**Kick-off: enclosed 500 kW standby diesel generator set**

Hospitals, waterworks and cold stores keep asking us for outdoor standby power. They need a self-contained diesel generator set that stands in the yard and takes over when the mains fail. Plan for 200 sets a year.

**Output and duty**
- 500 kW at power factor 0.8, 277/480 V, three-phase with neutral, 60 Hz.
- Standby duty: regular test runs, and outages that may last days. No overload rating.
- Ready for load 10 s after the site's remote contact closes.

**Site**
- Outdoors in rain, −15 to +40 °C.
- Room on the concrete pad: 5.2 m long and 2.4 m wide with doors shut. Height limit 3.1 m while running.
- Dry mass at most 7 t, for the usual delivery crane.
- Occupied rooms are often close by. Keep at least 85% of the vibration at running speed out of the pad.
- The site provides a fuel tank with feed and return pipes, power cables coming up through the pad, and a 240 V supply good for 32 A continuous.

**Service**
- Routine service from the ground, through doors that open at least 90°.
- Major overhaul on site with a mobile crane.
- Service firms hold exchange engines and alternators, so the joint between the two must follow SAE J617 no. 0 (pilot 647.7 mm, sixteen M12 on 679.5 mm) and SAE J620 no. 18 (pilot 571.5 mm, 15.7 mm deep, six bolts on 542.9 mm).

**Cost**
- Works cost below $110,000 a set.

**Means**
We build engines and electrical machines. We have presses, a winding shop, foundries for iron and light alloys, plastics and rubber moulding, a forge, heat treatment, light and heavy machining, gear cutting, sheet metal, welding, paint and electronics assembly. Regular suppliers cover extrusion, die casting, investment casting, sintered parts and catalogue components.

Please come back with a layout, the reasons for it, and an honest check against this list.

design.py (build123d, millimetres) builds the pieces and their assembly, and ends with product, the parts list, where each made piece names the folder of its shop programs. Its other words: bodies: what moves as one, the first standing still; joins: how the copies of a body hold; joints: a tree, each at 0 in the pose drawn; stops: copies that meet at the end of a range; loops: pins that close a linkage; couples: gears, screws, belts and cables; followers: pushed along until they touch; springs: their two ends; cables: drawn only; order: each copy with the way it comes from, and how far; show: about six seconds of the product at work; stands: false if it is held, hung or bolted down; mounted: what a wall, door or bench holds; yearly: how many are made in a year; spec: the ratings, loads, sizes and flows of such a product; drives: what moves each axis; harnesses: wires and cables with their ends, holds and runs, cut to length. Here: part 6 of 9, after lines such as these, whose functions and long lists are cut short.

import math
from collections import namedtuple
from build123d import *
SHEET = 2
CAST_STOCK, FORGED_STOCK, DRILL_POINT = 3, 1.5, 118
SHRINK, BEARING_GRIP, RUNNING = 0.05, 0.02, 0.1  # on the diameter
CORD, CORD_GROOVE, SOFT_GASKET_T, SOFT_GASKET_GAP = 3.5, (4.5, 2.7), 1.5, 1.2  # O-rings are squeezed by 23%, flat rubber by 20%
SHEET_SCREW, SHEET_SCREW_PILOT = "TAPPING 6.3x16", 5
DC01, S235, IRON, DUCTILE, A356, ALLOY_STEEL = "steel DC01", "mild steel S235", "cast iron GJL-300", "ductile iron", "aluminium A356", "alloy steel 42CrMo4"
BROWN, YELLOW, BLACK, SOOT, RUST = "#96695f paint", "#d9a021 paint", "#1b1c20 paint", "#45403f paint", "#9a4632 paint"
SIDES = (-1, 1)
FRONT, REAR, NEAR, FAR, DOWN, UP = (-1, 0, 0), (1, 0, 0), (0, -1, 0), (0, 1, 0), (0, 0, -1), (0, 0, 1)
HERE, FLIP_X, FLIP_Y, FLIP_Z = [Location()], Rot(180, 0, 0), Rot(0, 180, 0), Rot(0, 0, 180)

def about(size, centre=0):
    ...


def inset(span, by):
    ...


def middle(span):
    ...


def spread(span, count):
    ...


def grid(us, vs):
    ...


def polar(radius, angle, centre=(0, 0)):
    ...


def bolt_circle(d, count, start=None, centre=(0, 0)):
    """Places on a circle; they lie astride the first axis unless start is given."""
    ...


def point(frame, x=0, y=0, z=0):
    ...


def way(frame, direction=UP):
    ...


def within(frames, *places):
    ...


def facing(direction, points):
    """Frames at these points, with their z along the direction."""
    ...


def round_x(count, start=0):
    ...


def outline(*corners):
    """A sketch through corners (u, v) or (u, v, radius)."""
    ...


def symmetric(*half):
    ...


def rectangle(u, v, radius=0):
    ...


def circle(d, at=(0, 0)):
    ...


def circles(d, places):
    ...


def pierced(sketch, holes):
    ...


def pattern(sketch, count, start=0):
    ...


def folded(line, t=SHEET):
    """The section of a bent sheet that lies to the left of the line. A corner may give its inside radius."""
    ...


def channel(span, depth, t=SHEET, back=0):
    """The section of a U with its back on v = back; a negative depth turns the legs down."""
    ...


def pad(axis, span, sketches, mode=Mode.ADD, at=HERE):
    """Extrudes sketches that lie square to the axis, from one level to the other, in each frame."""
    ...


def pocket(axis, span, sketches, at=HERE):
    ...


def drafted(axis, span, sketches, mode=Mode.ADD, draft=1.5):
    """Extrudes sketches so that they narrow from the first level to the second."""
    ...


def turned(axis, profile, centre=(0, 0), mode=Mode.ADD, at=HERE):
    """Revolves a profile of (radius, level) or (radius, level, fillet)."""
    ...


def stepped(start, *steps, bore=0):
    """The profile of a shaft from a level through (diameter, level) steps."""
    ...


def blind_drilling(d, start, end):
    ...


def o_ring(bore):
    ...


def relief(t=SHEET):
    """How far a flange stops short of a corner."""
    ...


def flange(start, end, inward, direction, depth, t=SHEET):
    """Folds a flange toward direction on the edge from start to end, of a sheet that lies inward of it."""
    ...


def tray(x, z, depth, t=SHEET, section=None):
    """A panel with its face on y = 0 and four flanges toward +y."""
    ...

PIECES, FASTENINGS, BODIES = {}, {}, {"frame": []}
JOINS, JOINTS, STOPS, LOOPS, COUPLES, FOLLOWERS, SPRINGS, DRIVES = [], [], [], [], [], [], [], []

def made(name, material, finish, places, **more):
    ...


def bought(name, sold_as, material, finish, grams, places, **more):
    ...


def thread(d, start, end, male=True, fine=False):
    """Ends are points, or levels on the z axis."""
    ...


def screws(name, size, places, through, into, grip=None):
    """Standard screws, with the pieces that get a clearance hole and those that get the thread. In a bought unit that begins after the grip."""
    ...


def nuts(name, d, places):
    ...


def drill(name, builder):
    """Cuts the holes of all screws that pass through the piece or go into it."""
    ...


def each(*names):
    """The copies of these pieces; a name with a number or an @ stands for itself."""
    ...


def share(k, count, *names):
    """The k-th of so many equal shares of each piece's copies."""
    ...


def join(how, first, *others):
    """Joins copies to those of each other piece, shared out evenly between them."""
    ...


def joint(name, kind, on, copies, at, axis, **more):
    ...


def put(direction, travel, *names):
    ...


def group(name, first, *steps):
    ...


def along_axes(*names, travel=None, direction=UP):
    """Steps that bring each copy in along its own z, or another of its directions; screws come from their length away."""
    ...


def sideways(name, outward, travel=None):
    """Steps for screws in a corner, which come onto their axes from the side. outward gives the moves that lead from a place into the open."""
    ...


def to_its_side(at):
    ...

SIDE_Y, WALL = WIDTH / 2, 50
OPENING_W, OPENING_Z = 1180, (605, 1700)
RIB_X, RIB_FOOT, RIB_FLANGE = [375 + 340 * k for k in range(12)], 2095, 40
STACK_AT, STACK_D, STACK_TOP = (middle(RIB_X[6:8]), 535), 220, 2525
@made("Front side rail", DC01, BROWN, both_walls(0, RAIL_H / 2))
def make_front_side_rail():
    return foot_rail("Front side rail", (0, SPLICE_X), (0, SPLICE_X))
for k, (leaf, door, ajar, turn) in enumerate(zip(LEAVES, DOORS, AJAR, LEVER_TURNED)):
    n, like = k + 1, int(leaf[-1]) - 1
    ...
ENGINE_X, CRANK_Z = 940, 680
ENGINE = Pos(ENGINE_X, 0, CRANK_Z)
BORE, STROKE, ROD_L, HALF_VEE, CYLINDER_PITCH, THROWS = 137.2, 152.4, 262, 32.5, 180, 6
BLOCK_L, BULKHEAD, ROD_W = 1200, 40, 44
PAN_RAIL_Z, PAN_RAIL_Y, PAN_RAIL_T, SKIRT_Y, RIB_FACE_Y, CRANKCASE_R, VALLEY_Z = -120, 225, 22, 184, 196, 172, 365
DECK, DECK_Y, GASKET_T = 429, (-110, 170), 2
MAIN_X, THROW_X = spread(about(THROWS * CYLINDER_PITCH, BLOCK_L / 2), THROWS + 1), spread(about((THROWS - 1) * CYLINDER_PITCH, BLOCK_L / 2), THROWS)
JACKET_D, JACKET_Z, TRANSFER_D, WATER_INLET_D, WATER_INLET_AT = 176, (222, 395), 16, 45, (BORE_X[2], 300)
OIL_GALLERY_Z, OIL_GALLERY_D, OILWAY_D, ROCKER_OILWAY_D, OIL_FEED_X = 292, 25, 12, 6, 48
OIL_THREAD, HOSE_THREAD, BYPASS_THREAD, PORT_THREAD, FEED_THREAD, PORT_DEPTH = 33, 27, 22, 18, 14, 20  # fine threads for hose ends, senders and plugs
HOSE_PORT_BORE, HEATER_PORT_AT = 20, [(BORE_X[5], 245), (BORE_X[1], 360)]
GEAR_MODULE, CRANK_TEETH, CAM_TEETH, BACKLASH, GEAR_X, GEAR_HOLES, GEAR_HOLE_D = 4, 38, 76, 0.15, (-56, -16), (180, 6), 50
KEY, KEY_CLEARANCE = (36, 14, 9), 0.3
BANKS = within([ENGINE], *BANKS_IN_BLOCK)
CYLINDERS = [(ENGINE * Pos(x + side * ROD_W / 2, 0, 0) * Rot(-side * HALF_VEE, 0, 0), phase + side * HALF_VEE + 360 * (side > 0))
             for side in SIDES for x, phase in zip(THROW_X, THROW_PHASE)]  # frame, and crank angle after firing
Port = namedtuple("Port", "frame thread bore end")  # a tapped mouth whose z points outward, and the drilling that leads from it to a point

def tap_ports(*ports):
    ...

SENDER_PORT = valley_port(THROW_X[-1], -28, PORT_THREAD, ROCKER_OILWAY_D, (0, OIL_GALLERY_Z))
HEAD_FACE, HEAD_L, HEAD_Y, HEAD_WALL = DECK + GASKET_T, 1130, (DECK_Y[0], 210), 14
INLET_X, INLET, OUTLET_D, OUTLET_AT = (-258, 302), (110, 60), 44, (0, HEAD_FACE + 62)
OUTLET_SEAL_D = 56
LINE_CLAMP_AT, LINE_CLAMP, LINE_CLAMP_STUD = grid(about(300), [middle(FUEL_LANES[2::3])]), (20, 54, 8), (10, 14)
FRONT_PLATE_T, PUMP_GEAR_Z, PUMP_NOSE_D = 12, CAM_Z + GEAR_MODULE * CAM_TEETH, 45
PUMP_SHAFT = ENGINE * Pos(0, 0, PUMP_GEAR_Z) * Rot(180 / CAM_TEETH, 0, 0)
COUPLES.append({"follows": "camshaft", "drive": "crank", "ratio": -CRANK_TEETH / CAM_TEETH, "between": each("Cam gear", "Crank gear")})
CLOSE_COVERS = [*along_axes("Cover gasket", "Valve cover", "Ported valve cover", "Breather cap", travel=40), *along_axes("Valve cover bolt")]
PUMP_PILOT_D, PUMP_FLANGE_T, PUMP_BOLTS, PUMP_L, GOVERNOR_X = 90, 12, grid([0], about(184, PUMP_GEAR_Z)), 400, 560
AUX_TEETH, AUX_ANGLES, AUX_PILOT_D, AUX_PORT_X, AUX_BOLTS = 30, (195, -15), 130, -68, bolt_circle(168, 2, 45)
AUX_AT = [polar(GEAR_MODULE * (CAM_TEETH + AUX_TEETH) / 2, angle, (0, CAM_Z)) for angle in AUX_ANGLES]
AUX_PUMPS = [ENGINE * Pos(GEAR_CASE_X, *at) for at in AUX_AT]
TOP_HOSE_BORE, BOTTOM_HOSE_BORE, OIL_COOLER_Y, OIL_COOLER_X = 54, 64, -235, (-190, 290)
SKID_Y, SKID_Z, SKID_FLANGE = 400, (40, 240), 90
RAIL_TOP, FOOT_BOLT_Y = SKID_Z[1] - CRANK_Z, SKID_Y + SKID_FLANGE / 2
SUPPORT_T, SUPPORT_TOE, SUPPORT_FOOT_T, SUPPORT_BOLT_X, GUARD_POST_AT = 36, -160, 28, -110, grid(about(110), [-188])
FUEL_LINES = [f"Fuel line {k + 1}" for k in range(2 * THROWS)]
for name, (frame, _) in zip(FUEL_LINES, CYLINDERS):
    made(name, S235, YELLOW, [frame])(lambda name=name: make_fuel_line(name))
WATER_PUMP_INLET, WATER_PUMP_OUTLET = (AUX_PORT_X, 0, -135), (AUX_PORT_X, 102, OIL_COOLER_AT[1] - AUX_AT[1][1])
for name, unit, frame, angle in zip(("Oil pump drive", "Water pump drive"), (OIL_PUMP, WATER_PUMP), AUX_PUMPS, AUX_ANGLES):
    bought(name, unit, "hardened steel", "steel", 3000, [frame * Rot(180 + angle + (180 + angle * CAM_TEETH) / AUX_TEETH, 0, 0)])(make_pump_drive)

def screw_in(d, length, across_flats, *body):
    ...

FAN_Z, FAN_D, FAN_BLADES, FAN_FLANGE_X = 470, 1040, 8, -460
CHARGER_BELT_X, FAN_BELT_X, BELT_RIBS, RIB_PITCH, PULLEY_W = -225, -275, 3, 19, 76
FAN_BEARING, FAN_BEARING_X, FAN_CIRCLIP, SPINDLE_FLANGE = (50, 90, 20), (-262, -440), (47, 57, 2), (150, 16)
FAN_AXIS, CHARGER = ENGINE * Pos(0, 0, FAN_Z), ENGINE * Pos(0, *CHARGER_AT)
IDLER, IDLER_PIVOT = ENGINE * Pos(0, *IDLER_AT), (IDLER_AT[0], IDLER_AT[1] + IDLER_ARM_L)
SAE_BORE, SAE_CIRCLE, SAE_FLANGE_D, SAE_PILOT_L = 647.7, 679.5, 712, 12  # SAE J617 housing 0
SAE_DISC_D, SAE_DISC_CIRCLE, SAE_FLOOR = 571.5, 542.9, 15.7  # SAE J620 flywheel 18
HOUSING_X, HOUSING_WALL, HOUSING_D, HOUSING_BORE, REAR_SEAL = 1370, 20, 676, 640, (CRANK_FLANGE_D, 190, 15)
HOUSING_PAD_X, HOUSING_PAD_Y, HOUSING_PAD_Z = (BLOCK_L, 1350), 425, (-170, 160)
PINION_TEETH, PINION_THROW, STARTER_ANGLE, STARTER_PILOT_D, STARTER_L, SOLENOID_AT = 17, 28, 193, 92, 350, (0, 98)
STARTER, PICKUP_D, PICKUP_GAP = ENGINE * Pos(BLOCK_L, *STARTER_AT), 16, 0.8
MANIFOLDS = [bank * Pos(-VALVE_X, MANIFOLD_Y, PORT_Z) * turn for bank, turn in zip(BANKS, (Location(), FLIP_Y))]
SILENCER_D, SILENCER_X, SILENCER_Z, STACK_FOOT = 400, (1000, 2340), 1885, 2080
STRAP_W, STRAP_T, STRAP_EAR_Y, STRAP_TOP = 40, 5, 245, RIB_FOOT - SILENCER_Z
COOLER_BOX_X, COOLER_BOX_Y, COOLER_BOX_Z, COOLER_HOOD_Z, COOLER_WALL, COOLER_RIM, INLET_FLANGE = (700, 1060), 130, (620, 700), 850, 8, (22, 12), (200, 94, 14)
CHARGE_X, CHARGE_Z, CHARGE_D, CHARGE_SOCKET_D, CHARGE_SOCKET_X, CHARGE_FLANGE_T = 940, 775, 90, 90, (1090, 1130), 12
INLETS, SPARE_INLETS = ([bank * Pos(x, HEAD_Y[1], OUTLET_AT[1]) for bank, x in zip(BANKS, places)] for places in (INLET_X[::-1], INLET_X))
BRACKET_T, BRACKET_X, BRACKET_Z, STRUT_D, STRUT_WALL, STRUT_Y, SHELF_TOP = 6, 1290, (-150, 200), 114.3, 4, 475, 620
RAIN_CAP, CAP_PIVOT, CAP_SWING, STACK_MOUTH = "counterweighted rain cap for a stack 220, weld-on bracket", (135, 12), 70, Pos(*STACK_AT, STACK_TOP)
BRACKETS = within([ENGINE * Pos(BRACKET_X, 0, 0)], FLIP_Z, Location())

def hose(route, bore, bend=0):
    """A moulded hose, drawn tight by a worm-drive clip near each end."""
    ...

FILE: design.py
screws("Strap screw", SHEET_SCREW, within(PIECES["Silencer strap"].places, *facing(DOWN, [(0, y, STRAP_TOP - STRAP_T) for y in about(2 * STRAP_EAR_Y)])), ["Silencer strap"], ["Roof rib"])
screws("Inlet bolt", "ISO4017 M10x25", within(INLETS, *facing(FAR, [(x, INLET_FLANGE[2], 0) for x in about(168)])), ["Aftercooler housing"], ["Cylinder head"])
screws("Inlet blank bolt", "ISO4017 M10x16", within(SPARE_INLETS, *facing(FAR, [(x, BRACKET_T, 0) for x in about(168)])), ["Inlet blank"], ["Cylinder head"])
screws("Hood bolt", "ISO4017 M8x25", [ENGINE * Pos(*at, COOLER_BOX_Z[1] + COOLER_RIM[1]) for at in grid(spread(inset(COOLER_BOX_X, 18), 4), about(2 * COOLER_BOX_Y + COOLER_RIM[0]))],
       ["Aftercooler hood", "Hood gasket"], ["Aftercooler housing"])
screws("Charge pipe bolt", "ISO4017 M10x25", within([ENGINE * Pos(CHARGE_X, 0, CHARGE_Z) * turn for turn in (FLIP_Z, Location())], *facing(FAR, [(x, COOLER_BOX_Y + CHARGE_FLANGE_T, 0) for x in about(126)])),
       ["Near charge pipe", "Far charge pipe"], ["Aftercooler hood"])
screws("Strut bracket bolt", "ISO4017 M16x25", within(BRACKETS, *facing(FAR, [(x, HOUSING_PAD_Y + BRACKET_T, z) for x, z in grid(about(84), (-120, 20))])), ["Strut bracket"], ["Flywheel housing"])

# ============================== Engine: water, oil and fuel ==============================
THERMOSTAT_L, THERMOSTAT_D, THERMOSTAT_SEAT, OUTLET_BOLT, OUTLET_FLANGE_T = 130, 52, -52, 42, 12
BYPASS_AT = (-24, 46, 0)
THERMOSTAT_BORE = [(THERMOSTAT_D / 2 + 0.25, 0), (THERMOSTAT_D / 2 + 0.25, THERMOSTAT_SEAT + 10), (THERMOSTAT_D / 2, THERMOSTAT_SEAT + 8), (THERMOSTAT_D / 2, THERMOSTAT_SEAT), (OUTLET_D / 2, THERMOSTAT_SEAT)]
HEAD_FRONTS, HEAD_REARS = ([Pos(*point(bank, -end * side * HEAD_L / 2, *OUTLET_AT)) * Rot(90 - side * HALF_VEE, 0, 0) for bank, side in zip(BANKS, SIDES)] for end in SIDES)
FILTER_BASE_X, FILTER_BASE, FILTER_X, FILTER_Y, FILTER_D, FILTER_THREAD = (925, 1175), (150, 75), (995, 1112), 286, 110, 27
FILTER_GALLERY_Y, FILTER_GALLERY_Z, FILTER_INLET_Y, FILTER_INLET_D, FILTER_BOLT_Z = (-12, 37), 48, 37, 18, 18  # the clean gallery, and the one from the cooler
FILTER_HEAD = ENGINE * Pos(0, FILTER_Y, 20)


def thermostat_flange():
    return symmetric((14, -OUTLET_BOLT - 15, 13), (40, 0, 60), (14, OUTLET_BOLT + 15, 13))


def thermostat_body():
    drafted("x", (CAST_STOCK, -OUTLET_FLANGE_T), thermostat_flange())
    drafted("x", (CAST_STOCK, BYPASS_AT[0] - 20), rectangle((20, BYPASS_AT[1]), about(38), 4))


@made("Thermostat housing", IRON, YELLOW, HEAD_FRONTS)
def make_thermostat_housing():
    """The bypass leaves ahead of the thermostat."""
    spigot, end = TOP_HOSE_BORE / 2, -THERMOSTAT_L
    with BuildPart() as housing:
        thermostat_body()
        turned("x", [(0, 0), (31.5, 0), (30, -60), (spigot, -66), (spigot, end + 3), (spigot - 1, end), (0, end)])
        turned("x", [(0, CAST_STOCK), (2 * OUTLET_BOLT, CAST_STOCK), (2 * OUTLET_BOLT, 0), *THERMOSTAT_BORE, (OUTLET_D / 2, end), (0, end)], mode=Mode.SUBTRACT)
        pocket("y", (0, BYPASS_AT[1]), circle(BYPASS_THREAD, BYPASS_AT[::2]))
        drill("Thermostat housing", housing)
    return housing.part


@bought("Thermostat", "press-in wax thermostat insert 52, opens at 82 C", "brass", "brass", 90, within(HEAD_FRONTS, Pos(THERMOSTAT_SEAT, 0, 0)))
def make_thermostat():
    with BuildPart() as insert:
        turned("x", stepped(-18, (6, -4), (34, 0), (THERMOSTAT_D + SHRINK, 5), (14, 22)))
    return insert.part


@bought("Outlet seal", "O-ring 56 x 3.5, EPDM", "rubber EPDM", "black rubber", 2,
        [frame for ends, out in ((HEAD_FRONTS, FRONT), (HEAD_REARS, REAR)) for frame in within(ends, *facing(out, [(-out[0] * CORD_GROOVE[1] / 2, 0, 0)]))])
def make_outlet_seal():
    return o_ring(OUTLET_SEAL_D)


@made("Lifting plate", S235, YELLOW, HEAD_REARS)
def make_lifting_plate():
    """It also shuts the head's rear water outlet."""
    with BuildPart() as plate:
        pad("x", (0, OUTLET_FLANGE_T), pierced(outline((-36, -60, 14), (40, -60, 30), (200, -30, 28), (200, 30, 28), (40, 60, 30), (-36, 60, 14)), [circle(36, (165, 0)), circle(PORT_THREAD)]))
        drill("Lifting plate", plate)
    return plate.part


@bought("Coolant sender", "coolant temperature sender M18 x 1.5, two elements, with leads", "brass", "brass", 70, within(HEAD_REARS[:1], *facing(REAR, [(OUTLET_FLANGE_T, 0, 0)])),
        threads=[thread(PORT_THREAD, -14, 0, fine=True)])
def make_coolant_sender():
    return screw_in(PORT_THREAD, 14, 22, (16, 28))


@bought("Coolant plug", "screw plug DIN 910 M18 x 1.5 with sealing ring", "steel", "zinc steel", 55, within(HEAD_REARS[1:], *facing(REAR, [(OUTLET_FLANGE_T, 0, 0)])),
        threads=[thread(PORT_THREAD, -12, 0, fine=True)])
def make_coolant_plug():
    return screw_in(PORT_THREAD, 12, 22)


OIL_COOLER = BANKS[1] * Pos(0, OIL_COOLER_Y, WATER_INLET_AT[1])
COOLER_OIL_IN, COOLER_OIL_OUT = (Port(frame * Pos(0, 0, 66), OIL_THREAD, OIL_GALLERY_D, point(frame, z=30)) for frame in (Pos(220, 0, 0) * Rot(90 - HALF_VEE, 0, 0), Pos(-40, 0, 0) * Rot(180 - HALF_VEE, 0, 0)))


@bought("Oil cooler", "shell-and-tube oil cooler 120 x 480, water spigot 54, flanged water outlet, oil ports M33", "cast iron", YELLOW, 24000, [OIL_COOLER])
def make_oil_cooler():
    (rear, front), face, neck = OIL_COOLER_X, DECK_Y[0] - OIL_COOLER_Y, (WATER_INLET_AT[0], 0)
    with BuildPart() as cooler:
        turned("x", stepped(rear, (130, rear + 30), (120, front - 30), (130, front), (TOP_HOSE_BORE, front + 50)))
        pad("y", (0, face), circle(WATER_INLET_D + 15, neck))
        pad("y", (face - OUTLET_FLANGE_T, face), rectangle(about(130, neck[0]), about(76), 24))
        pocket("x", (neck[0] - 30, front + 50), circle(TOP_HOSE_BORE - 10))
        pocket("y", (0, face), circle(WATER_INLET_D - 4, neck))
        pad("z", (-PORT_DEPTH, 0), circle(OIL_THREAD + 15), at=[COOLER_OIL_IN.frame, COOLER_OIL_OUT.frame])
        tap_ports(COOLER_OIL_IN, COOLER_OIL_OUT)
        drill("Oil cooler", cooler)
    return cooler.part


FILTER_OUT, FILTER_IN = (Port(*facing(FRONT, [(FILTER_BASE_X[0], y, FILTER_GALLERY_Z)]), OIL_THREAD, OIL_GALLERY_D, (FILTER_X[1] + 15, y, FILTER_GALLERY_Z)) for y in FILTER_GALLERY_Y)
FILTER_OILWAYS = [((x, FILTER_INLET_Y, 0), (x, FILTER_INLET_Y, FILTER_GALLERY_Z)) for x in FILTER_X]


@made("Oil filter base", "aluminium 6061-T6", YELLOW, [FILTER_HEAD])
def make_oil_filter_base():
    back = RIB_FACE_Y - FILTER_Y
    with BuildPart() as base:
        pad("x", FILTER_BASE_X, rectangle((back, back + FILTER_BASE[0]), (0, FILTER_BASE[1])))
        tap_ports(FILTER_OUT, FILTER_IN)
        for line in FILTER_OILWAYS:
            blind_drilling(FILTER_INLET_D, *line)
        pocket("z", (0, FILTER_GALLERY_Z), circles(FILTER_THREAD, grid(FILTER_X, [0])))
        drill("Oil filter base", base)
    return base.part


@bought("Oil filter", "spin-on oil filter 110 x 240 with its nipple M27 x 2", "steel", YELLOW, 1500, [FILTER_HEAD * Pos(x, 0, 0) for x in FILTER_X], threads=[thread(FILTER_THREAD, 0, 22, fine=True)])
def make_oil_filter():
    with BuildPart() as can:
        turned("z", [(0, -240), (FILTER_D / 2, -240, 16), (FILTER_D / 2, 0, 4), (FILTER_THREAD / 2, 0), (FILTER_THREAD / 2, 22), (9, 22), (9, -200), (0, -200)])
    return can.part


@bought("Oil pressure sender", "oil pressure sender 10 bar M18 x 1.5, two elements, with leads", "steel", "zinc steel", 140, [ENGINE * SENDER_PORT.frame],
        threads=[thread(PORT_THREAD, -14, 0, fine=True)])
def make_oil_pressure_sender():
    return screw_in(PORT_THREAD, 14, 22, (36, 50))


FUEL_FILTER = ENGINE * Pos(MAIN_X[2], RIB_FACE_Y, 0)


@bought("Fuel filter", "fuel filter with water bowl and hand primer on a bracket", "aluminium", YELLOW, 2600, [FUEL_FILTER])
def make_fuel_filter():
    with BuildPart() as unit:
        pad("y", (0, 10), rectangle(about(BULKHEAD), (-30, 65), 6))
        pad("z", (-30, -5), rectangle(about(BULKHEAD), (0, 90)))
        turned("z", [(0, -200), (45, -200, 12), (45, -40), (50, -40), (50, -5), (14, -5), (14, 10, 4), (0, 10)], (0, 90))
        drill("Fuel filter", unit)
    return unit.part


screws("Outlet bolt", "ISO4762 M12x25", within(HEAD_FRONTS, *facing(FRONT, [(-OUTLET_FLANGE_T, 0, z) for z in about(2 * OUTLET_BOLT)]))
       + within(HEAD_REARS, *facing(REAR, [(OUTLET_FLANGE_T, 0, z) for z in about(2 * OUTLET_BOLT)])), ["Thermostat housing", "Lifting plate"], ["Cylinder head"])
screws("Oil cooler bolt", "ISO4017 M12x30", within(BANKS[1:], *facing(NEAR, [(x, DECK_Y[0] - OUTLET_FLANGE_T, WATER_INLET_AT[1]) for x in about(98, WATER_INLET_AT[0])])), ["Oil cooler"], ["Cylinder block"])
screws("Filter base bolt", "ISO4017 M12x180", within([FILTER_HEAD], *facing(FAR, [(x, RIB_FACE_Y - FILTER_Y + FILTER_BASE[0], FILTER_BOLT_Z) for x in MAIN_X[5:]])), ["Oil filter base"], ["Cylinder block"])
screws("Fuel filter bolt", "ISO4017 M10x25", within([FUEL_FILTER], *facing(FAR, [(0, 10, z) for z in (24, 52)])), ["Fuel filter"], ["Cylinder block"])

EXHAUST_PIPES, COMPRESSORS, AIR_DUCTS, AIR_CLEANERS = (each(f"Near {name}", f"Far {name}") for name in ("exhaust pipe", "compressor", "air duct", "air cleaner"))
join("press", "Cylinder block", "Front dowel", "Rear dowel")
join("press", each("Front seal", "Rear seal", "Injection pump gear", "Ring gear", "Dipstick"), each("Gear case", "Flywheel housing", "Injection pump shaft", "Flywheel", "Oil pan"))
join("press", "Fan bearing inner ring", "Fan spindle")
join("press", "Fan bearing outer ring", "Fan hub")
join("snap", "Fan spindle", "Fan circlip")
join("press", "Thermostat", "Thermostat housing")
for first, *others in (("Cylinder block", "Front plate", "Flywheel housing", "Oil cooler"), ("Oil pan", "Front plate", "Flywheel housing"), ("Front plate", "Gear case", "Injection pump"),
                       ("Gear case", "Oil pump", "Water pump"), ("Cylinder head", "Valve cover base", "Aftercooler housing", "Inlet blank"), ("Aftercooler hood", "Near charge pipe", "Far charge pipe")):
    join("glue", first, *others)  # anaerobic flange sealant on the machined joints that are bolted metal to metal; the bolts carry the load
join("crimp", each(*FUEL_LINES), "Nozzle", "Injection pump")
for k, bank in enumerate(BANKS):
    for copy, (x, _) in zip(share(k, 2, "Line clamp"), LINE_CLAMP_AT):
        join("clamp", copy, [f"{name}-1" for name, (frame, _) in list(zip(FUEL_LINES, CYLINDERS))[k * THROWS:][:THROWS] if frame.position.X > point(bank, x)[0]])
join("weld", "Charger guard end", "Charger guard")
join("weld", "Belt guard front", "Belt guard")
join("weld", "Idler post", "Idler arm")
join("weld", "Strut foot", "Strut bracket", "Air cleaner strut")
join("weld", "Air cleaner strut", "Air cleaner shelf")
join("weld", "Exhaust stack", "Silencer", "Rain cap bracket")
join("weld", "Roof thimble", "Far roof sheet")
join("clamp", "Manifold clamp", EXHAUST_PIPES, [f"{name}-{n}" for n in (1, 2) for name in ("Exhaust manifold", "Turbine")])
join("clamp", "Turbine clamp", "Turbine", "Exhaust riser")
join("clamp", "Flex clamp", "Exhaust flex", each("Silencer", "Exhaust riser"))
join("tie", "Flex blanket", "Exhaust flex")
join("clamp", "Duct hose", AIR_DUCTS, [copy for pair in zip(COMPRESSORS, AIR_CLEANERS) for copy in pair])

BODIES["crank"] += each("Crank damper", "Crank pulley", "Pulley bolt", "Flywheel", "Flywheel bolt", "Ring gear", "Ring gear screw")
joint("injection pump", "hinge", "frame", ["Injection pump shaft", "Injection pump gear", "Gear key-3"], point(PUMP_SHAFT), REAR)
joint("oil pump", "hinge", "frame", ["Oil pump drive"], point(AUX_PUMPS[0]), REAR)
joint("water pump", "hinge", "frame", ["Water pump drive"], point(AUX_PUMPS[1]), REAR)
joint("fan", "hinge", "frame", ["Fan hub", "Fan bearing outer ring", "Fan", "Fan bolt"], point(FAN_AXIS, FAN_BEARING_X[0]), REAR)
joint("charger", "hinge", "frame", ["Charger pulley"], point(CHARGER, -180), REAR)
joint("idler", "hinge", "frame", ["Idler pulley"], point(IDLER, FAN_BELT_X), REAR)
joint("pinion", "slide", "frame", ["Starter pinion"], point(STARTER), REAR, range=[0, PINION_THROW])
joint("rain cap", "hinge", "frame", ["Rain cap flap"], point(STACK_MOUTH, CAP_PIVOT[0], 0, CAP_PIVOT[1]), FAR, range=[0, CAP_SWING], holds_by="load")
STOPS += [{"joint": "rain cap", "at": at, "between": each("Rain cap flap", other)} for at, other in ((0, "Exhaust stack"), (CAP_SWING, "Rain cap bracket"))]
COUPLES += [{"follows": "injection pump", "drive": "camshaft", "ratio": -1, "between": each("Injection pump gear", "Cam gear")},
            *({"follows": name.lower(), "drive": "camshaft", "ratio": -CAM_TEETH / AUX_TEETH, "between": each(f"{name} drive", "Cam gear")} for name in ("Oil pump", "Water pump")),
            {"follows": "fan", "drive": "crank", "between": each("Fan hub", "Crank pulley"), "belt": "Fan belt-1"},
            {"follows": "idler", "drive": "crank", "between": each("Idler pulley", "Crank pulley"), "belt": "Fan belt-1", "crossed": True},
            {"follows": "charger", "drive": "crank", "between": each("Charger pulley", "Crank pulley"), "belt": "Charger belt-1"}]

ROUND_THE_MANIFOLDS = [{"put": share(k, 2, "Manifold bolt")[side > 0::2], "path": [tuple(Vector(point(manifold, 0, -out, side * aside)) - manifold.position) for out, aside in ((31, 0), (31, 20), (300, 20))]}
                       for k, manifold in enumerate(MANIFOLDS) for side in SIDES]  # the bolts' heads pass beside the pipe
DRESS_ENGINE = [
    put(DOWN, 120, "Pan gasket"), put(DOWN, 120, "Oil pan"), *along_axes("Pan bolt"), *along_axes("Gallery plug", "Drain plug", "Dipstick", "Front dowel", "Rear dowel", travel=85),
    put(REAR, 90, "Flywheel housing"), *along_axes("Housing bolt", travel=200), put(REAR, 180, "Rear seal"),
    group("flywheel", "Flywheel", put(FRONT, 40, "Ring gear"), *along_axes("Ring gear screw")), put(REAR, 140, "@flywheel"), *along_axes("Flywheel bolt", travel=150),
    put(FRONT, 70, "Starter", "Starter pinion"), put(NEAR, 40, "Magnetic switch"), *along_axes("Starter bolt", "Magnetic switch bolt"), put(UP, 40, "Speed pickup", "Oil pressure sender"),
    put(FRONT, 130, "Front plate"), put(FRONT, 130, "Front support"), *along_axes("Support bolt"), put(UP, 200, "Inlet blank"), *along_axes("Inlet blank bolt"),
    {"put": each("Injection pump", "Injection pump shaft"), "path": [(60, 0, 0), (60, 0, 300)]}, *sideways("Injection pump bolt", lambda at: [(GOVERNOR_X, 0, 0), (0, 0, 500)][at.Z > CRANK_Z + PUMP_GEAR_Z:]),
    put(UP, 20, "Gear key"), *(put(FRONT, 120, gear) for gear in ("Crank gear", "Cam gear", "Injection pump gear", "Gear case")), *along_axes("Long case bolt", "Case bolt"), put(FRONT, 60, "Front seal"),
    put(FRONT, 80, "Oil pump", "Oil pump drive"), put(FRONT, 80, "Water pump", "Water pump drive"), *along_axes("Pump bolt"),
    put(UP, 250, "Aftercooler housing"), *sideways("Inlet bolt", lambda at: [(math.copysign(160, at.X - ENGINE_X - middle(COOLER_BOX_X)), 0, 0), (0, 0, 400)]),
    group("aftercooler core", "Aftercooler core", put(DOWN, 60, "Core neck seal")), put(UP, 140, "@aftercooler core"), put(UP, 30, "Hood gasket"), put(UP, 30, "Aftercooler hood"), *along_axes("Hood bolt"),
    *along_axes("Line clamp", travel=140), *along_axes(*FUEL_LINES, travel=160), *along_axes("Line clamp cap", travel=30), *CLOSE_COVERS,
    *along_axes("Outlet seal", travel=10), *(group(f"thermostat {n}", f"Thermostat housing-{n}", put(REAR, 75, f"Thermostat-{n}")) for n in (1, 2)), put(FRONT, 40, "@thermostat 1", "@thermostat 2"),
    put(REAR, 40, "Lifting plate"), *along_axes("Outlet bolt"), put(REAR, 30, "Coolant sender", "Coolant plug"),
    *along_axes("Oil cooler", travel=60, direction=NEAR), *sideways("Oil cooler bolt", lambda at: [tuple(Vector(way(BANKS[1])) * 500)]),
    *(group(f"manifold {n}", f"Middle manifold-{n}", put(FRONT, 40, f"Front manifold-{n}"), put(REAR, 40, f"Exhaust manifold-{n}")) for n in (1, 2)),
    *along_axes("Manifold gasket", travel=60, direction=NEAR), *(put(way(bank, NEAR), 60, f"@manifold {k + 1}") for k, bank in enumerate(BANKS)),
    *ROUND_THE_MANIFOLDS, *along_axes("Heat shield", travel=60, direction=NEAR),
    put(FAR, 60, "Oil filter base", "Fuel filter"), *along_axes("Heat shield bolt", "Filter base bolt", "Fuel filter bolt"), put(DOWN, 25, "Oil filter"),
    group("idler arm", "Idler arm", put(FRONT, 20, "Idler post")), put(FRONT, 60, "@idler arm"), *along_axes("Idler bolt"),
    put(FRONT, 120, "Crank damper"), put(FRONT, 50, "Crank pulley", "Fan spindle"), *along_axes("Pulley bolt", travel=230), *along_axes("Spindle bolt"),
    put(FRONT, 410, "Belt guard back"), *along_axes("Guard back bolt"), put(FRONT, 90, "Idler stud", "Idler pulley"),
    group("fan hub", "Fan hub", *(put(end, 50, *share(k, 2, "Fan bearing inner ring", "Fan bearing outer ring")) for k, end in enumerate((REAR, FRONT)))),
    put(FRONT, 230, "@fan hub"), put(FRONT, 40, "Fan circlip"), put(NEAR, 230, "Charging alternator", "Charger pulley"), {"put": each("Charger belt", "Fan belt"), "in_place": "wound"},
    group("charger guard", "Charger guard", put(REAR, 20, "Charger guard end-1"), put(FRONT, 20, "Charger guard end-2")), put(NEAR, 240, "@charger guard"), *along_axes("Charger bolt"),
    put(FRONT, 190, "Guard post"), group("belt guard", "Belt guard", put(FRONT, 20, "Belt guard front")), put(FRONT, 270, "@belt guard"), *along_axes("Belt guard bolt"),
    put(REAR, 60, *EXHAUST_PIPES), *(put(UP, 60, f"Turbine-{k + 1}", copy) for k, copy in enumerate(COMPRESSORS)), put(UP, 200, "Exhaust riser"), put(REAR, 200, "Manifold clamp", "Turbine clamp"),
    put(FRONT, 30, "Charge pipe seal"), put(FRONT, 60, "Near charge pipe", "Far charge pipe"), *along_axes("Charge pipe bolt")]
FIT_AIR_CLEANERS = [
    group("cleaner stand", "Air cleaner shelf", put(DOWN, 30, "Air cleaner strut"), put(DOWN, 30, "Strut foot"), put(DOWN, 30, "Strut bracket"), put(UP, 30, *AIR_CLEANERS),
          *along_axes("Near air cleaner bolt", "Far air cleaner bolt")),
    {"put": ["@cleaner stand"], "path": [(200, 0, 0), (200, 0, 600)]}, *along_axes("Strut bracket bolt"), put(UP, 200, *AIR_DUCTS), put(UP, 200, "Duct hose")]
HANG_SILENCER = [
    group("silencer", "Silencer", put(UP, 30, "Exhaust stack"), put(REAR, 30, "Exhaust flex"), put(DOWN, 200, "Flex clamp-1"), put(REAR, 650, "Flex blanket")), put(DOWN, STACK_TOP, "@silencer"),
    put(DOWN, RIB_FOOT, "Silencer strap"), put(DOWN, RIB_FOOT, "Strap screw"), put(UP, STACK_TOP - STACK_FOOT, "Roof thimble"), put(UP, 100, "Rain cap bracket", "Rain cap flap")]

# ============================== Skid and batteries ==============================
SKID_X, SKID_WALL, LIFTING_HOLE, LIFTING_HOLE_X = (70, 3900), 10, 60, (620, 3250)
CROSS_SECTION, CROSS_X = (160, 65, 8), (420, 2230, 3560)
ISOLATOR_X, ISOLATOR_Y, ISOLATOR_H, OUTRIGGER_W, OUTRIGGER_T = (480, 2330, 3560), 580, 110, 140, 10
BATTERY, BATTERY_X, BATTERY_Y, RACK_T, RACK_RIM, HOLD_DOWN = (527, 283, 250), (1250, 1900), -645, 4, 40, (50, 3)
POST_AT, POST_D, POST_HEIGHT = grid(about(440), [-105]), (17.9, 19.5), 17  # EN 50342 posts, minus and plus
RACKS = [Pos(x, BATTERY_Y, SKID_Z[0] + SKID_WALL + RACK_T) for x in BATTERY_X]
MOUNTS = [Pos(x, 0, 0) * turn for turn in (FLIP_Z, Location()) for x in ISOLATOR_X]
HEATER = Pos(1750, FOOT_BOLT_Y, SKID_Z[1])
HEATER_IN, HEATER_OUT = (Port(*facing(out, [at]), HOSE_THREAD, HOSE_PORT_BORE, end) for out, at, end in ((FRONT, (-180, 0, 60), (75, 0, 60)), (UP, (60, 0, 110), (60, 0, 64))))


def rolled_channel(width, depth, wall):
    """The corners of a channel, along its back and along its legs."""
    half = [(width / 2, 0), (width / 2, depth), (width / 2 - wall, depth), (width / 2 - wall, wall)]
    return [*half, *((-u, v) for u, v in half[::-1])]


def skid_rail(name):
    with BuildPart() as rail:
        pad("x", (0, SKID_X[1] - SKID_X[0]), outline(*((-v, u) for u, v in rolled_channel(SKID_Z[1] - SKID_Z[0], SKID_FLANGE, SKID_WALL))))
        pocket("y", (-SKID_WALL, 0), circles(LIFTING_HOLE, grid(LIFTING_HOLE_X, [0])))
        drill(name, rail)
    return rail.part


@made("Near skid rail", S235, BLACK, [Pos(SKID_X[0], -SKID_Y, middle(SKID_Z))])
def make_near_skid_rail():
    return skid_rail("Near skid rail")


@made("Far skid rail", S235, BLACK, [Pos(SKID_X[0], SKID_Y, middle(SKID_Z)) * FLIP_X])
def make_far_skid_rail():
    return skid_rail("Far skid rail")


@made("Cross member", S235, BLACK, [Pos(x, 0, middle(SKID_Z)) for x in CROSS_X])
def make_cross_member():
    with BuildPart() as member:
        pad("y", about(2 * SKID_Y), outline(*((v, u) for u, v in rolled_channel(*CROSS_SECTION))))
    return member.part


@made("Outrigger", S235, BLACK, MOUNTS)
def make_outrigger():
    with BuildPart() as arm:
        pad("y", (SKID_Y + SKID_WALL, ISOLATOR_Y + 65), channel(about(OUTRIGGER_W), SKID_Z[1] - SKID_WALL - ISOLATOR_H, OUTRIGGER_T, ISOLATOR_H))
        drill("Outrigger", arm)
    return arm.part


@bought("Isolator", "housed spring isolator 1200 kg, 25 deflection, tapped M16, anchor holes 18", "cast iron", BLACK, 7000, within(MOUNTS, Pos(0, ISOLATOR_Y, 0)))
def make_isolator():
    with BuildPart() as isolator:
        pad("z", (0, 12), pierced(rectangle(about(240), about(130), 15), circles(18, grid(about(195), [0]))))
        turned("z", stepped(12, (120, 55), (100, 70), (126, ISOLATOR_H - 6), (80, ISOLATOR_H)))
        drill("Isolator", isolator)
    return isolator.part


@made("Battery rack", S235, BLACK, within(RACKS, Pos(0, 0, -RACK_T) * Rot(90, 0, 0)))
def make_battery_rack():
    with BuildPart() as rack:
        tray(about(BATTERY[0] + 80), (BATTERY_Y + SKID_Y + SKID_WALL, BATTERY[1] / 2 + 10), RACK_RIM, RACK_T)
        drill("Battery rack", rack)
    return rack.part


@bought("Battery", "lead-acid starter battery 12 V 1300 A, group 8D", "PP", "black plastic", 46000, RACKS)
def make_battery():
    length, width, height = BATTERY
    with BuildPart() as battery:
        pad("z", (0, height - 25), rectangle(about(length - 8), about(width - 8), 8))
        pad("x", about(length), rectangle(about(width), (height - 25, height), 4))
        pad("z", (height, height + 12), circles(30, grid(spread(about(400), 6), [60])))
        for at, d in zip(POST_AT, POST_D):
            turned("z", [(0, height), (d / 2, height), (d / 2 - POST_HEIGHT / 18, height + POST_HEIGHT), (0, height + POST_HEIGHT)], at)
    return battery.part


@made("Battery strap", DC01, BLACK, within(RACKS, Pos(0, 0, BATTERY[2])))
def make_battery_strap():
    """Its tabs hold the battery sideways, and its bolts endwise."""
    width, t = HOLD_DOWN
    with BuildPart() as strap:
        pad("z", (0, t), rectangle(about(BATTERY[0] + 40), about(width), 5))
        pad("x", about(width - 10), channel(about(BATTERY[1] + 2 * t + 0.4), -25, t, t))
        drill("Battery strap", strap)
    return strap.part


@bought("Jacket heater", "tank coolant heater 240 V 6000 W with thermostat and thermal cut-out", "aluminium", "aluminium", 5000, [HEATER])
def make_jacket_heater():
    with BuildPart() as heater:
        pad("z", (0, 8), rectangle(about(440), about(60), 10))
        turned("x", stepped(-180, (100, 110), (116, 180)), (0, 60))
        pad("z", (8, 30), rectangle(about(200), about(40)))
        tap_ports(HEATER_IN, HEATER_OUT)
        drill("Jacket heater", heater)
    return heater.part


SKID_RAILS = ["Near skid rail", "Far skid rail"]
screws("Isolator bolt", "ISO4017 M16x35", within(MOUNTS, Pos(0, ISOLATOR_Y, ISOLATOR_H + OUTRIGGER_T)), ["Outrigger"], ["Isolator"], OUTRIGGER_T)
screws("Battery bolt", "ISO4017 M8x260", within(RACKS, *(Pos(x, 0, BATTERY[2] + HOLD_DOWN[1]) for x in about(BATTERY[0] + 8.4))), ["Battery strap"], ["Battery rack"])
PIECES["Battery bolt"].entry.update(bought="battery hold-down bolt M8 x 260", material="steel", finish="zinc steel", grams=105, threads=[thread(8, -260, -220)])
screws("Heater bolt", "ISO4017 M10x20", [HEATER * Pos(x, 0, 8) for x in about(410)], ["Jacket heater"], ["Far skid rail"])
screws("Support foot bolt", "ISO4017 M20x60", [ENGINE * Pos(SUPPORT_BOLT_X, y, RAIL_TOP + SUPPORT_FOOT_T) for y in about(2 * FOOT_BOLT_Y)], ["Front support", *SKID_RAILS], [])
nuts("Support foot nut", 20, within(PIECES["Support foot bolt"].places, Pos(0, 0, -SUPPORT_FOOT_T - SKID_WALL) * FLIP_X))

# ============================== Radiator ==============================
RADIATOR_X, RADIATOR_Y, RADIATOR_Z, RADIATOR_T, RADIATOR_FLANGE, BEARER_T = (WALL + 20, 398), 640, (320, 1850), 3, 50, 6
CORE_H, HEADER_W, TANK_H, TANK_END_T, TANK_BOLT_PITCH, SPIGOT_Z, SPIGOT_L, FILLER_D, LEVEL_SWITCH_Y = 1120, 220, 130, 24, 108, 72, 70, 56, 480
TANK_W, TANK_T, GUTTER_DEPTH = 212, 4, 15  # under cap and head the walls see 80 MPa, and the solder in the headers' gutters 0.25 MPa of shear
SHROUD_H, FAN_GUARD_R, FAN_GUARD_DEPTH = 570, FAN_D / 2 + 28, 150
RADIATOR = Pos(RADIATOR_X[0] + HEADER_W / 2, 0, CRANK_Z + FAN_Z)
TANKS = within([RADIATOR], *within(round_x(2), Pos(0, 0, CORE_H / 2)))
SHROUD = Pos(RADIATOR_X[1], 0, CRANK_Z + FAN_Z)
TOP_SPIGOT_Y, BOTTOM_SPIGOT_Y = [frame.position.Y for frame in HEAD_FRONTS], [-AUX_AT[1][0]]
TOP_SPIGOTS, BOTTOM_SPIGOTS = ([tank * Pos(TANK_W / 2, y, SPIGOT_Z) for y in places] for tank, places in zip(TANKS, (TOP_SPIGOT_Y, BOTTOM_SPIGOT_Y)))


@made("Radiator bearer", S235, BLACK, [Pos(0, 0, RADIATOR_Z[0])])
def make_radiator_bearer():
    with BuildPart() as bearer:
        pad("y", about(2 * (RADIATOR_Y + RADIATOR_FLANGE)), channel(RADIATOR_X, SKID_Z[1] - RADIATOR_Z[0], BEARER_T))
        drill("Radiator bearer", bearer)
    return bearer.part


RADIATOR_SIDES = [Pos(middle(RADIATOR_X), 0, 0) * turn * Pos(0, RADIATOR_Y, 0) for turn in (FLIP_Z, Location())]


@made("Radiator side", DC01, BLACK, RADIATOR_SIDES)
def make_radiator_side():
    with BuildPart() as side:
        tray(about(RADIATOR_X[1] - RADIATOR_X[0]), RADIATOR_Z, RADIATOR_FLANGE, RADIATOR_T)
        drill("Radiator side", side)
    return side.part


def trough(ports):
    pad("y", about(2 * (RADIATOR_Y - TANK_END_T)), channel(about(TANK_W), -TANK_H, TANK_T, TANK_H))
    pocket("x", (0, TANK_W), [circle(d + 0.2, (y, SPIGOT_Z)) for d, y in ports])


@made("Top tank", "brass C260", BLACK, TANKS[:1])
def make_top_tank():
    with BuildPart() as tank:
        trough([*grid([TOP_HOSE_BORE], TOP_SPIGOT_Y), (PORT_THREAD, LEVEL_SWITCH_Y)])
        pocket("z", about(10, TANK_H), circle(FILLER_D))
    return tank.part


@made("Bottom tank", "brass C260", BLACK, TANKS[1:])
def make_bottom_tank():
    with BuildPart() as tank:
        trough(grid([BOTTOM_HOSE_BORE], BOTTOM_SPIGOT_Y))
    return tank.part

def tank_end_casting(stock):
    with BuildPart() as end:
        drafted("y", (stock, -TANK_END_T), rectangle(about(HEADER_W), (-TANK_T - 2, TANK_H + 1), 4))
    return end.part


@made("Tank end", "brass CC754S", BLACK, within(TANKS, *within([FLIP_Z, Location()], Pos(0, RADIATOR_Y, 0))))
def make_tank_end():
    with BuildPart() as end:
        add(tank_end_casting(0))
        drill("Tank end", end)
    return end.part


@bought("Radiator core", "copper radiator core 1232 x 1120 x 160 between brass header plates with gutters, 340 kW", "copper", "#26221f paint", 125000, [RADIATOR])
def make_radiator_core():
    width, (inner, outer) = about(2 * (RADIATOR_Y - TANK_END_T)), about(TANK_T + 0.4, (TANK_W - TANK_T) / 2)
    with BuildPart() as core:
        pad("z", about(CORE_H - 2 * TANK_T), [rectangle(about(160), about(16, y)) for y in spread(inset(width, 8), 51)])  # tubes and fins
        pad("y", width, symmetric((HEADER_W / 2, -TANK_T), (HEADER_W / 2, GUTTER_DEPTH), (outer, GUTTER_DEPTH), (outer, 0), (inner, 0), (inner, GUTTER_DEPTH), (inner - TANK_T, GUTTER_DEPTH),
                                  (inner - TANK_T, 0)), at=within(round_x(2), Pos(0, 0, CORE_H / 2)))
    return core.part


def spigot(bore):
    r = bore / 2
    with BuildPart() as neck:
        turned("x", [(r - 4, -TANK_T), (r, -TANK_T), (r, 0), (r + 6, 0), (r + 6, 3), (r, 3), (r, SPIGOT_L - 13), (r + 1.5, SPIGOT_L - 8), (r + 1.5, SPIGOT_L - 5), (r - 1, SPIGOT_L), (r - 4, SPIGOT_L)])
    return neck.part


@made("Top spigot", "brass C360", BLACK, TOP_SPIGOTS)
def make_top_spigot():
    return spigot(TOP_HOSE_BORE)


@made("Bottom spigot", "brass C360", BLACK, BOTTOM_SPIGOTS)
def make_bottom_spigot():
    return spigot(BOTTOM_HOSE_BORE)


@bought("Filler neck", "solder-in filler neck 56 with pressure cap 0.5 bar", "brass", "zinc steel", 260, [TANKS[0] * Pos(0, 0, TANK_H)])
def make_filler_neck():
    with BuildPart() as neck:
        turned("z", stepped(-TANK_T, (FILLER_D - 0.2, 0), (68, 2), (FILLER_D, 24), (76, 36)))
        pocket("z", (-TANK_T, 24), circle(FILLER_D - 4))
    return neck.part


@bought("Level switch", "coolant level switch in a solder-in brass boss, with leads", "brass", "brass", 90, within(TANKS[:1], *facing(REAR, [(TANK_W / 2, LEVEL_SWITCH_Y, SPIGOT_Z)])))
def make_level_switch():
    return screw_in(PORT_THREAD, 30, 27, (20, 35))


@made("Discharge seal", "foam", "black rubber", [Pos(WALL, 0, CRANK_Z + FAN_Z)])
def make_discharge_seal():
    with BuildPart() as seal:
        pad("x", (0, RADIATOR_X[0] - WALL), pierced(rectangle(about(2 * (RADIATOR_Y + RADIATOR_FLANGE)), about(CORE_H + 120)), [rectangle(about(OPENING_W + 30), about(CORE_H))]))
    return seal.part


@made("Fan shroud", DC01, BLACK, within([SHROUD], *round_x(2)))
def make_fan_shroud():
    with BuildPart() as shroud:
        pad("x", (0, SHEET), rectangle(about(2 * (RADIATOR_Y + RADIATOR_FLANGE)), (0.5, SHROUD_H - relief())))
        flange(*((SHEET, y, SHROUD_H) for y in about(2 * RADIATOR_Y - 4)), DOWN, FRONT, RADIATOR_X[1] - RADIATOR_X[0] - HEADER_W)
        pocket("x", (0, SHEET), circle(FAN_D + 30))
        drill("Fan shroud", shroud)
    return shroud.part


@made("Shroud splice", DC01, BLACK, [SHROUD * Pos(0, y, 0) for y in about(2 * RADIATOR_Y - 100)])
def make_shroud_splice():
    with BuildPart() as splice:
        pad("x", (-SHEET, 0), rectangle(about(86), about(110), 4))
        drill("Shroud splice", splice)
    return splice.part


FAN_GUARD_FEET = bolt_circle(2 * FAN_GUARD_R + 44, 4)


@bought("Fan guard", "domed wire fan guard 1096 x 150, rings at 14", "mild steel", "#35322f paint", 7000, [SHROUD * Pos(SHEET, 0, 0)])
def make_fan_guard():
    r, skirt, eye = FAN_GUARD_R, 86, 98
    hoops = [*((r, x) for x in spread((2, skirt), 7)), *list(zip(spread((r, eye), 34), spread((skirt, FAN_GUARD_DEPTH), 34)))[1:]]
    with BuildPart() as guard:
        pad("z", about(5), folded([(0, r + 1), (skirt + 1, r + 1, 2), (FAN_GUARD_DEPTH + 1, eye - 2)], 4), at=round_x(12, 15))
        pad("x", (0, 3), pattern(rectangle((r, r + 36), about(24), 4), 4, 45))
        add([Solid.revolve(rectangle(about(3, x), about(3, radius)), 360, Axis.X) for radius, x in hoops])
        drill("Fan guard", guard)
    return guard.part


def radiator_hose_route(outlet, neck):
    (x, y, z), (end, _, top), rise = point(outlet, 45 - THERMOSTAT_L), point(neck, 20), ENGINE_X - 230
    return [(x, y, z), (rise, y, z), (rise, y, top - 160), (rise - 160, y, top), (end, y, top)]

PUMP_INLET, PUMP_OUTLET_AT, COOLER_INLET = point(AUX_PUMPS[1], *WATER_PUMP_INLET), point(AUX_PUMPS[1], *WATER_PUMP_OUTLET), point(PIECES["Oil cooler"].places[0], OIL_COOLER_X[1] + 8)
WATER_HOSES = {
    "Near top hose": (radiator_hose_route(HEAD_FRONTS[0], TOP_SPIGOTS[0]), TOP_HOSE_BORE, 90),
    "Far top hose": (radiator_hose_route(HEAD_FRONTS[1], TOP_SPIGOTS[1]), TOP_HOSE_BORE, 90),
    "Bottom hose": ([(*PUMP_INLET[:2], PUMP_INLET[2] + 42), (*PUMP_INLET[:2], BOTTOM_SPIGOTS[0].position.Z), point(BOTTOM_SPIGOTS[0], 20)], BOTTOM_HOSE_BORE, 100),
    "Cooler hose": ([(PUMP_OUTLET_AT[0], PUMP_OUTLET_AT[1] - 38, COOLER_INLET[2]), (PUMP_OUTLET_AT[0], *COOLER_INLET[1:]), COOLER_INLET], TOP_HOSE_BORE, 50)}
for name, sizes in WATER_HOSES.items():
    bought(name, f"moulded coolant hose {sizes[1]} with two hose clips, {name.lower()[:-5]}", "rubber EPDM", "black rubber", 1100, HERE, flexible=True)(lambda sizes=sizes: hose(*sizes))

screws("Radiator bolt", "ISO4017 M12x16", within(RADIATOR_SIDES, *(Pos(x, 28, RADIATOR_Z[0] + RADIATOR_T) for x in about(210))), ["Radiator side"], ["Radiator bearer"])
screws("Tank bolt", "ISO4017 M10x16", within(PIECES["Tank end"].places, *facing(FAR, [(x, RADIATOR_T, TANK_H / 2) for x in about(TANK_BOLT_PITCH)])), ["Radiator side"], ["Tank end"])
screws("Shroud screw", "ISO4017 M6x12", within(PIECES["Fan shroud"].places, *facing(REAR, [(SHEET, *at) for at in grid(about(2 * RADIATOR_Y + 56), spread((40, SHROUD_H - 40), 3))])), ["Fan shroud"], ["Radiator side"])
screws("Shroud splice screw", SHEET_SCREW, within(PIECES["Shroud splice"].places, *facing(REAR, [(SHEET, *at) for at in grid(about(56), about(80))])), ["Fan shroud"], ["Shroud splice"])
screws("Fan guard screw", SHEET_SCREW, within([SHROUD], *facing(REAR, [(SHEET + 3, *at) for at in FAN_GUARD_FEET])), ["Fan guard"], ["Fan shroud"])

join("weld", "Cross member", *SKID_RAILS)
join("weld", each(*SKID_RAILS), "Outrigger", "Radiator bearer")
join("weld", "Battery rack", "Near skid rail")
join("solder", each("Top tank", "Bottom tank"), "Radiator core", "Tank end")
join("solder", "Top tank", "Top spigot", "Filler neck", "Level switch")
join("solder", "Bottom tank", "Bottom spigot")
join("glue", "Discharge seal", "Radiator side")
join("clamp", each(*WATER_HOSES), each("Top spigot", "Bottom spigot", "Oil cooler"), each("Thermostat housing", "Water pump", "Water pump"))

BUILD_SKID = [
    {"put": each("Near skid rail")}, put(FAR, 60, "Cross member"), put(FAR, 60, "Far skid rail"), *along_axes("Outrigger", travel=120, direction=FAR), put(NEAR, 120, "Battery rack"),
    put(UP, 40, "Radiator bearer"), *along_axes("Isolator", travel=150, direction=FAR), *along_axes("Isolator bolt", travel=150), put(UP, 40, "Jacket heater"), *along_axes("Heater bolt")]
FIT_RADIATOR = [
    put(FRONT, 250, "Fan guard"), put(FRONT, 120, "Fan"), *along_axes("Fan bolt", travel=130),
    group("radiator", "Radiator core", put(UP, 30, "Top tank"), put(DOWN, 30, "Bottom tank"), *along_axes("Tank end", travel=30, direction=FAR), put(REAR, 40, "Top spigot", "Bottom spigot", "Level switch"),
          put(UP, 20, "Filler neck"), *along_axes("Radiator side", travel=30, direction=FAR), *along_axes("Tank bolt", travel=70),
          group("shroud", "Shroud splice", put(REAR, 130, "Fan shroud"), *along_axes("Shroud splice screw")), put(REAR, 130, "@shroud"), *along_axes("Shroud screw"),
          put(FRONT, 30, "Discharge seal")),
    put(FRONT, 400, "@radiator"), *sideways("Radiator bolt", to_its_side), *sideways("Fan guard screw", to_its_side), put(FAR, 900, *WATER_HOSES)]
FIT_BATTERIES = [{"put": each("Battery"), "path": [(0, 0, RACK_RIM + 10), (0, -320, 0)]}, put(UP, 40, "Battery strap"), *along_axes("Battery bolt")]

# ============================== Alternator ==============================
ALTERNATOR, LAMINATION, WINDING, VARNISH = ENGINE * Pos(HOUSING_X, 0, 0), "electrical steel M400-50A", "copper winding", "#8a3d1e paint"
ADAPTOR_L, ADAPTOR_D, ADAPTOR_BORE, ADAPTOR_FLANGE, SPIGOT_DEPTH, ADAPTOR_WINDOWS = 200, 640, 610, 20, 8, 8
ADAPTOR_WINDOW = (about(120, ADAPTOR_L / 2), about(180), 15)
FRAME_D, FRAME_BORE, FRAME_CIRCLE, FRAME_END, STACK_SPAN = 700, 660, 680, 940, (340, 760)
FOOT_X, FOOT_L, FOOT_DROP, FOOT_T, PEDESTAL_WALL = (320, 800), 160, 290, 12, 8
STATOR_BORE, AIR_GAP, STATOR_SLOTS, STATOR_SLOT, END_TURN = 450, 3, 48, ((229, 271), 14), (20, 105)
END_TURN_R, EXCITER_TURN_R = (228, 290), (132, 171)
SHAFT_D, SHAFT_END, POLE_W, POLE_SHOE = 140, 1190, 130, (115, 186)
COIL_Z, COIL_BUILD, FIELD_TURNS = (106, POLE_SHOE[1]), 38, 180  # 9000 ampere-turns a pole at 50 A; rated load at power factor 0.8 takes 8900
DAMPER_BAR_D, DAMPER_PLATE_T, DAMPER_AT = 14, 4, [polar(207, 90 * k + lean) for k in range(4) for lean in (-9, 9)]
DAMPER_BAR_L, WEDGE_L, COIL_SIDE = STACK_SPAN[1] - STACK_SPAN[0] + 2 * DAMPER_PLATE_T + 4, 240, POLE_W / 2 + COIL_BUILD
WEDGE_SECTION = [(COIL_SIDE, COIL_SIDE + 8), (COIL_SIDE + 8, COIL_SIDE), (COIL_Z[1], COIL_SIDE), (COIL_Z[1], COIL_SIDE + 10), (COIL_SIDE + 10, COIL_Z[1]), (COIL_SIDE, COIL_Z[1])]
WEDGE_DUCT = [(COIL_SIDE + 9, COIL_SIDE + 9), (COIL_Z[1] - 12, COIL_SIDE + 9), (COIL_SIDE + 9, COIL_Z[1] - 12)]
DISC_T, HUB_SEAT_D, HUB_D, HUB_FLANGE_D, HUB_KEY = 5, 120, 180, 260, (90, 32, 18)
HUB_FACE = DISC_T - SAE_FLOOR
HUB_END, KEY_X, HUB_KEYWAY = 120, 60, (HUB_SEAT_D + HUB_KEY[2]) / 2 + KEY_CLEARANCE
BLOWER_D, BLOWER_X, BLOWER_DISC, BLOWER_VANES, BLOWER_LAND = 500, (30, 150), (30, 42), 12, (132, 46)
ROTOR_BEARING, ROTOR_BEARING_X, BEARING_FLOAT, SHIELD_FACE, SHIELD_LEAD_AT, SHIELD_LEAD_HOLE = (95, 200, 45), 935, 3, FRAME_END + 20, (0, 205), 14
EXCITER_SPAN, EXCITER_SEAT_D, EXCITER_D, ARMATURE_D, EXCITER_POLES, ARMATURE_SLOTS, EXCITER_BOLTS = (1060, 1120), 90, 390, 250, 8, 24, bolt_circle(368, 3, 30)
EXCITER_SLOT, ARMATURE_SLOT, EXCITER_END_TURN, ARMATURE_END_TURN = ((134, 168), 34), ((96, 120), 9), (6, 44), (6, 32)
EXCITER_COVER_D, EXCITER_COVER_RIM, EXCITER_COVER_END = 450, 26, 1230
LEAD_GROOVE_X, LEAD_GROOVE = (860, 1170), (20, 33)
LEAD_OUTLET, LEAD_BUSH_Z, LEAD_D, LEAD_X, LEAD_Y, FIELD_LEAD_D, FIELD_LEAD_AT = ((785, 915), about(160), 22), (333, 343), 19, (812, 850), spread(about(111), 4), 8, (892, 0)
ROTOR = ALTERNATOR * Pos(middle(STACK_SPAN), 0, 0)
FEET = [ALTERNATOR * Pos(x, 0, 0) * turn for turn in (FLIP_Z, Location()) for x in FOOT_X]


@made("Adaptor", IRON, YELLOW, [ALTERNATOR])
def make_adaptor():
    bore, waist, rim, (first, last) = ADAPTOR_BORE / 2, ADAPTOR_D / 2, SAE_FLANGE_D / 2, inset((0, ADAPTOR_L), ADAPTOR_FLANGE)
    front, rear = (SAE_BORE - RUNNING) / 2, (FRAME_BORE - RUNNING) / 2
    with BuildPart() as adaptor:
        turned("x", [(bore, -SPIGOT_DEPTH), (front - 1, -SPIGOT_DEPTH), (front, 1 - SPIGOT_DEPTH), (front, 0), (rim, 0), (rim, first), (waist, first, 4), (waist, last, 4), (rim, last),
                     (rim, ADAPTOR_L), (rear, ADAPTOR_L), (rear, ADAPTOR_L + SPIGOT_DEPTH - 1), (rear - 1, ADAPTOR_L + SPIGOT_DEPTH), (bore, ADAPTOR_L + SPIGOT_DEPTH)])
        pocket("z", (bore - 40, rim), rectangle(*ADAPTOR_WINDOW), round_x(ADAPTOR_WINDOWS))
        drill("Adaptor", adaptor)
    return adaptor.part
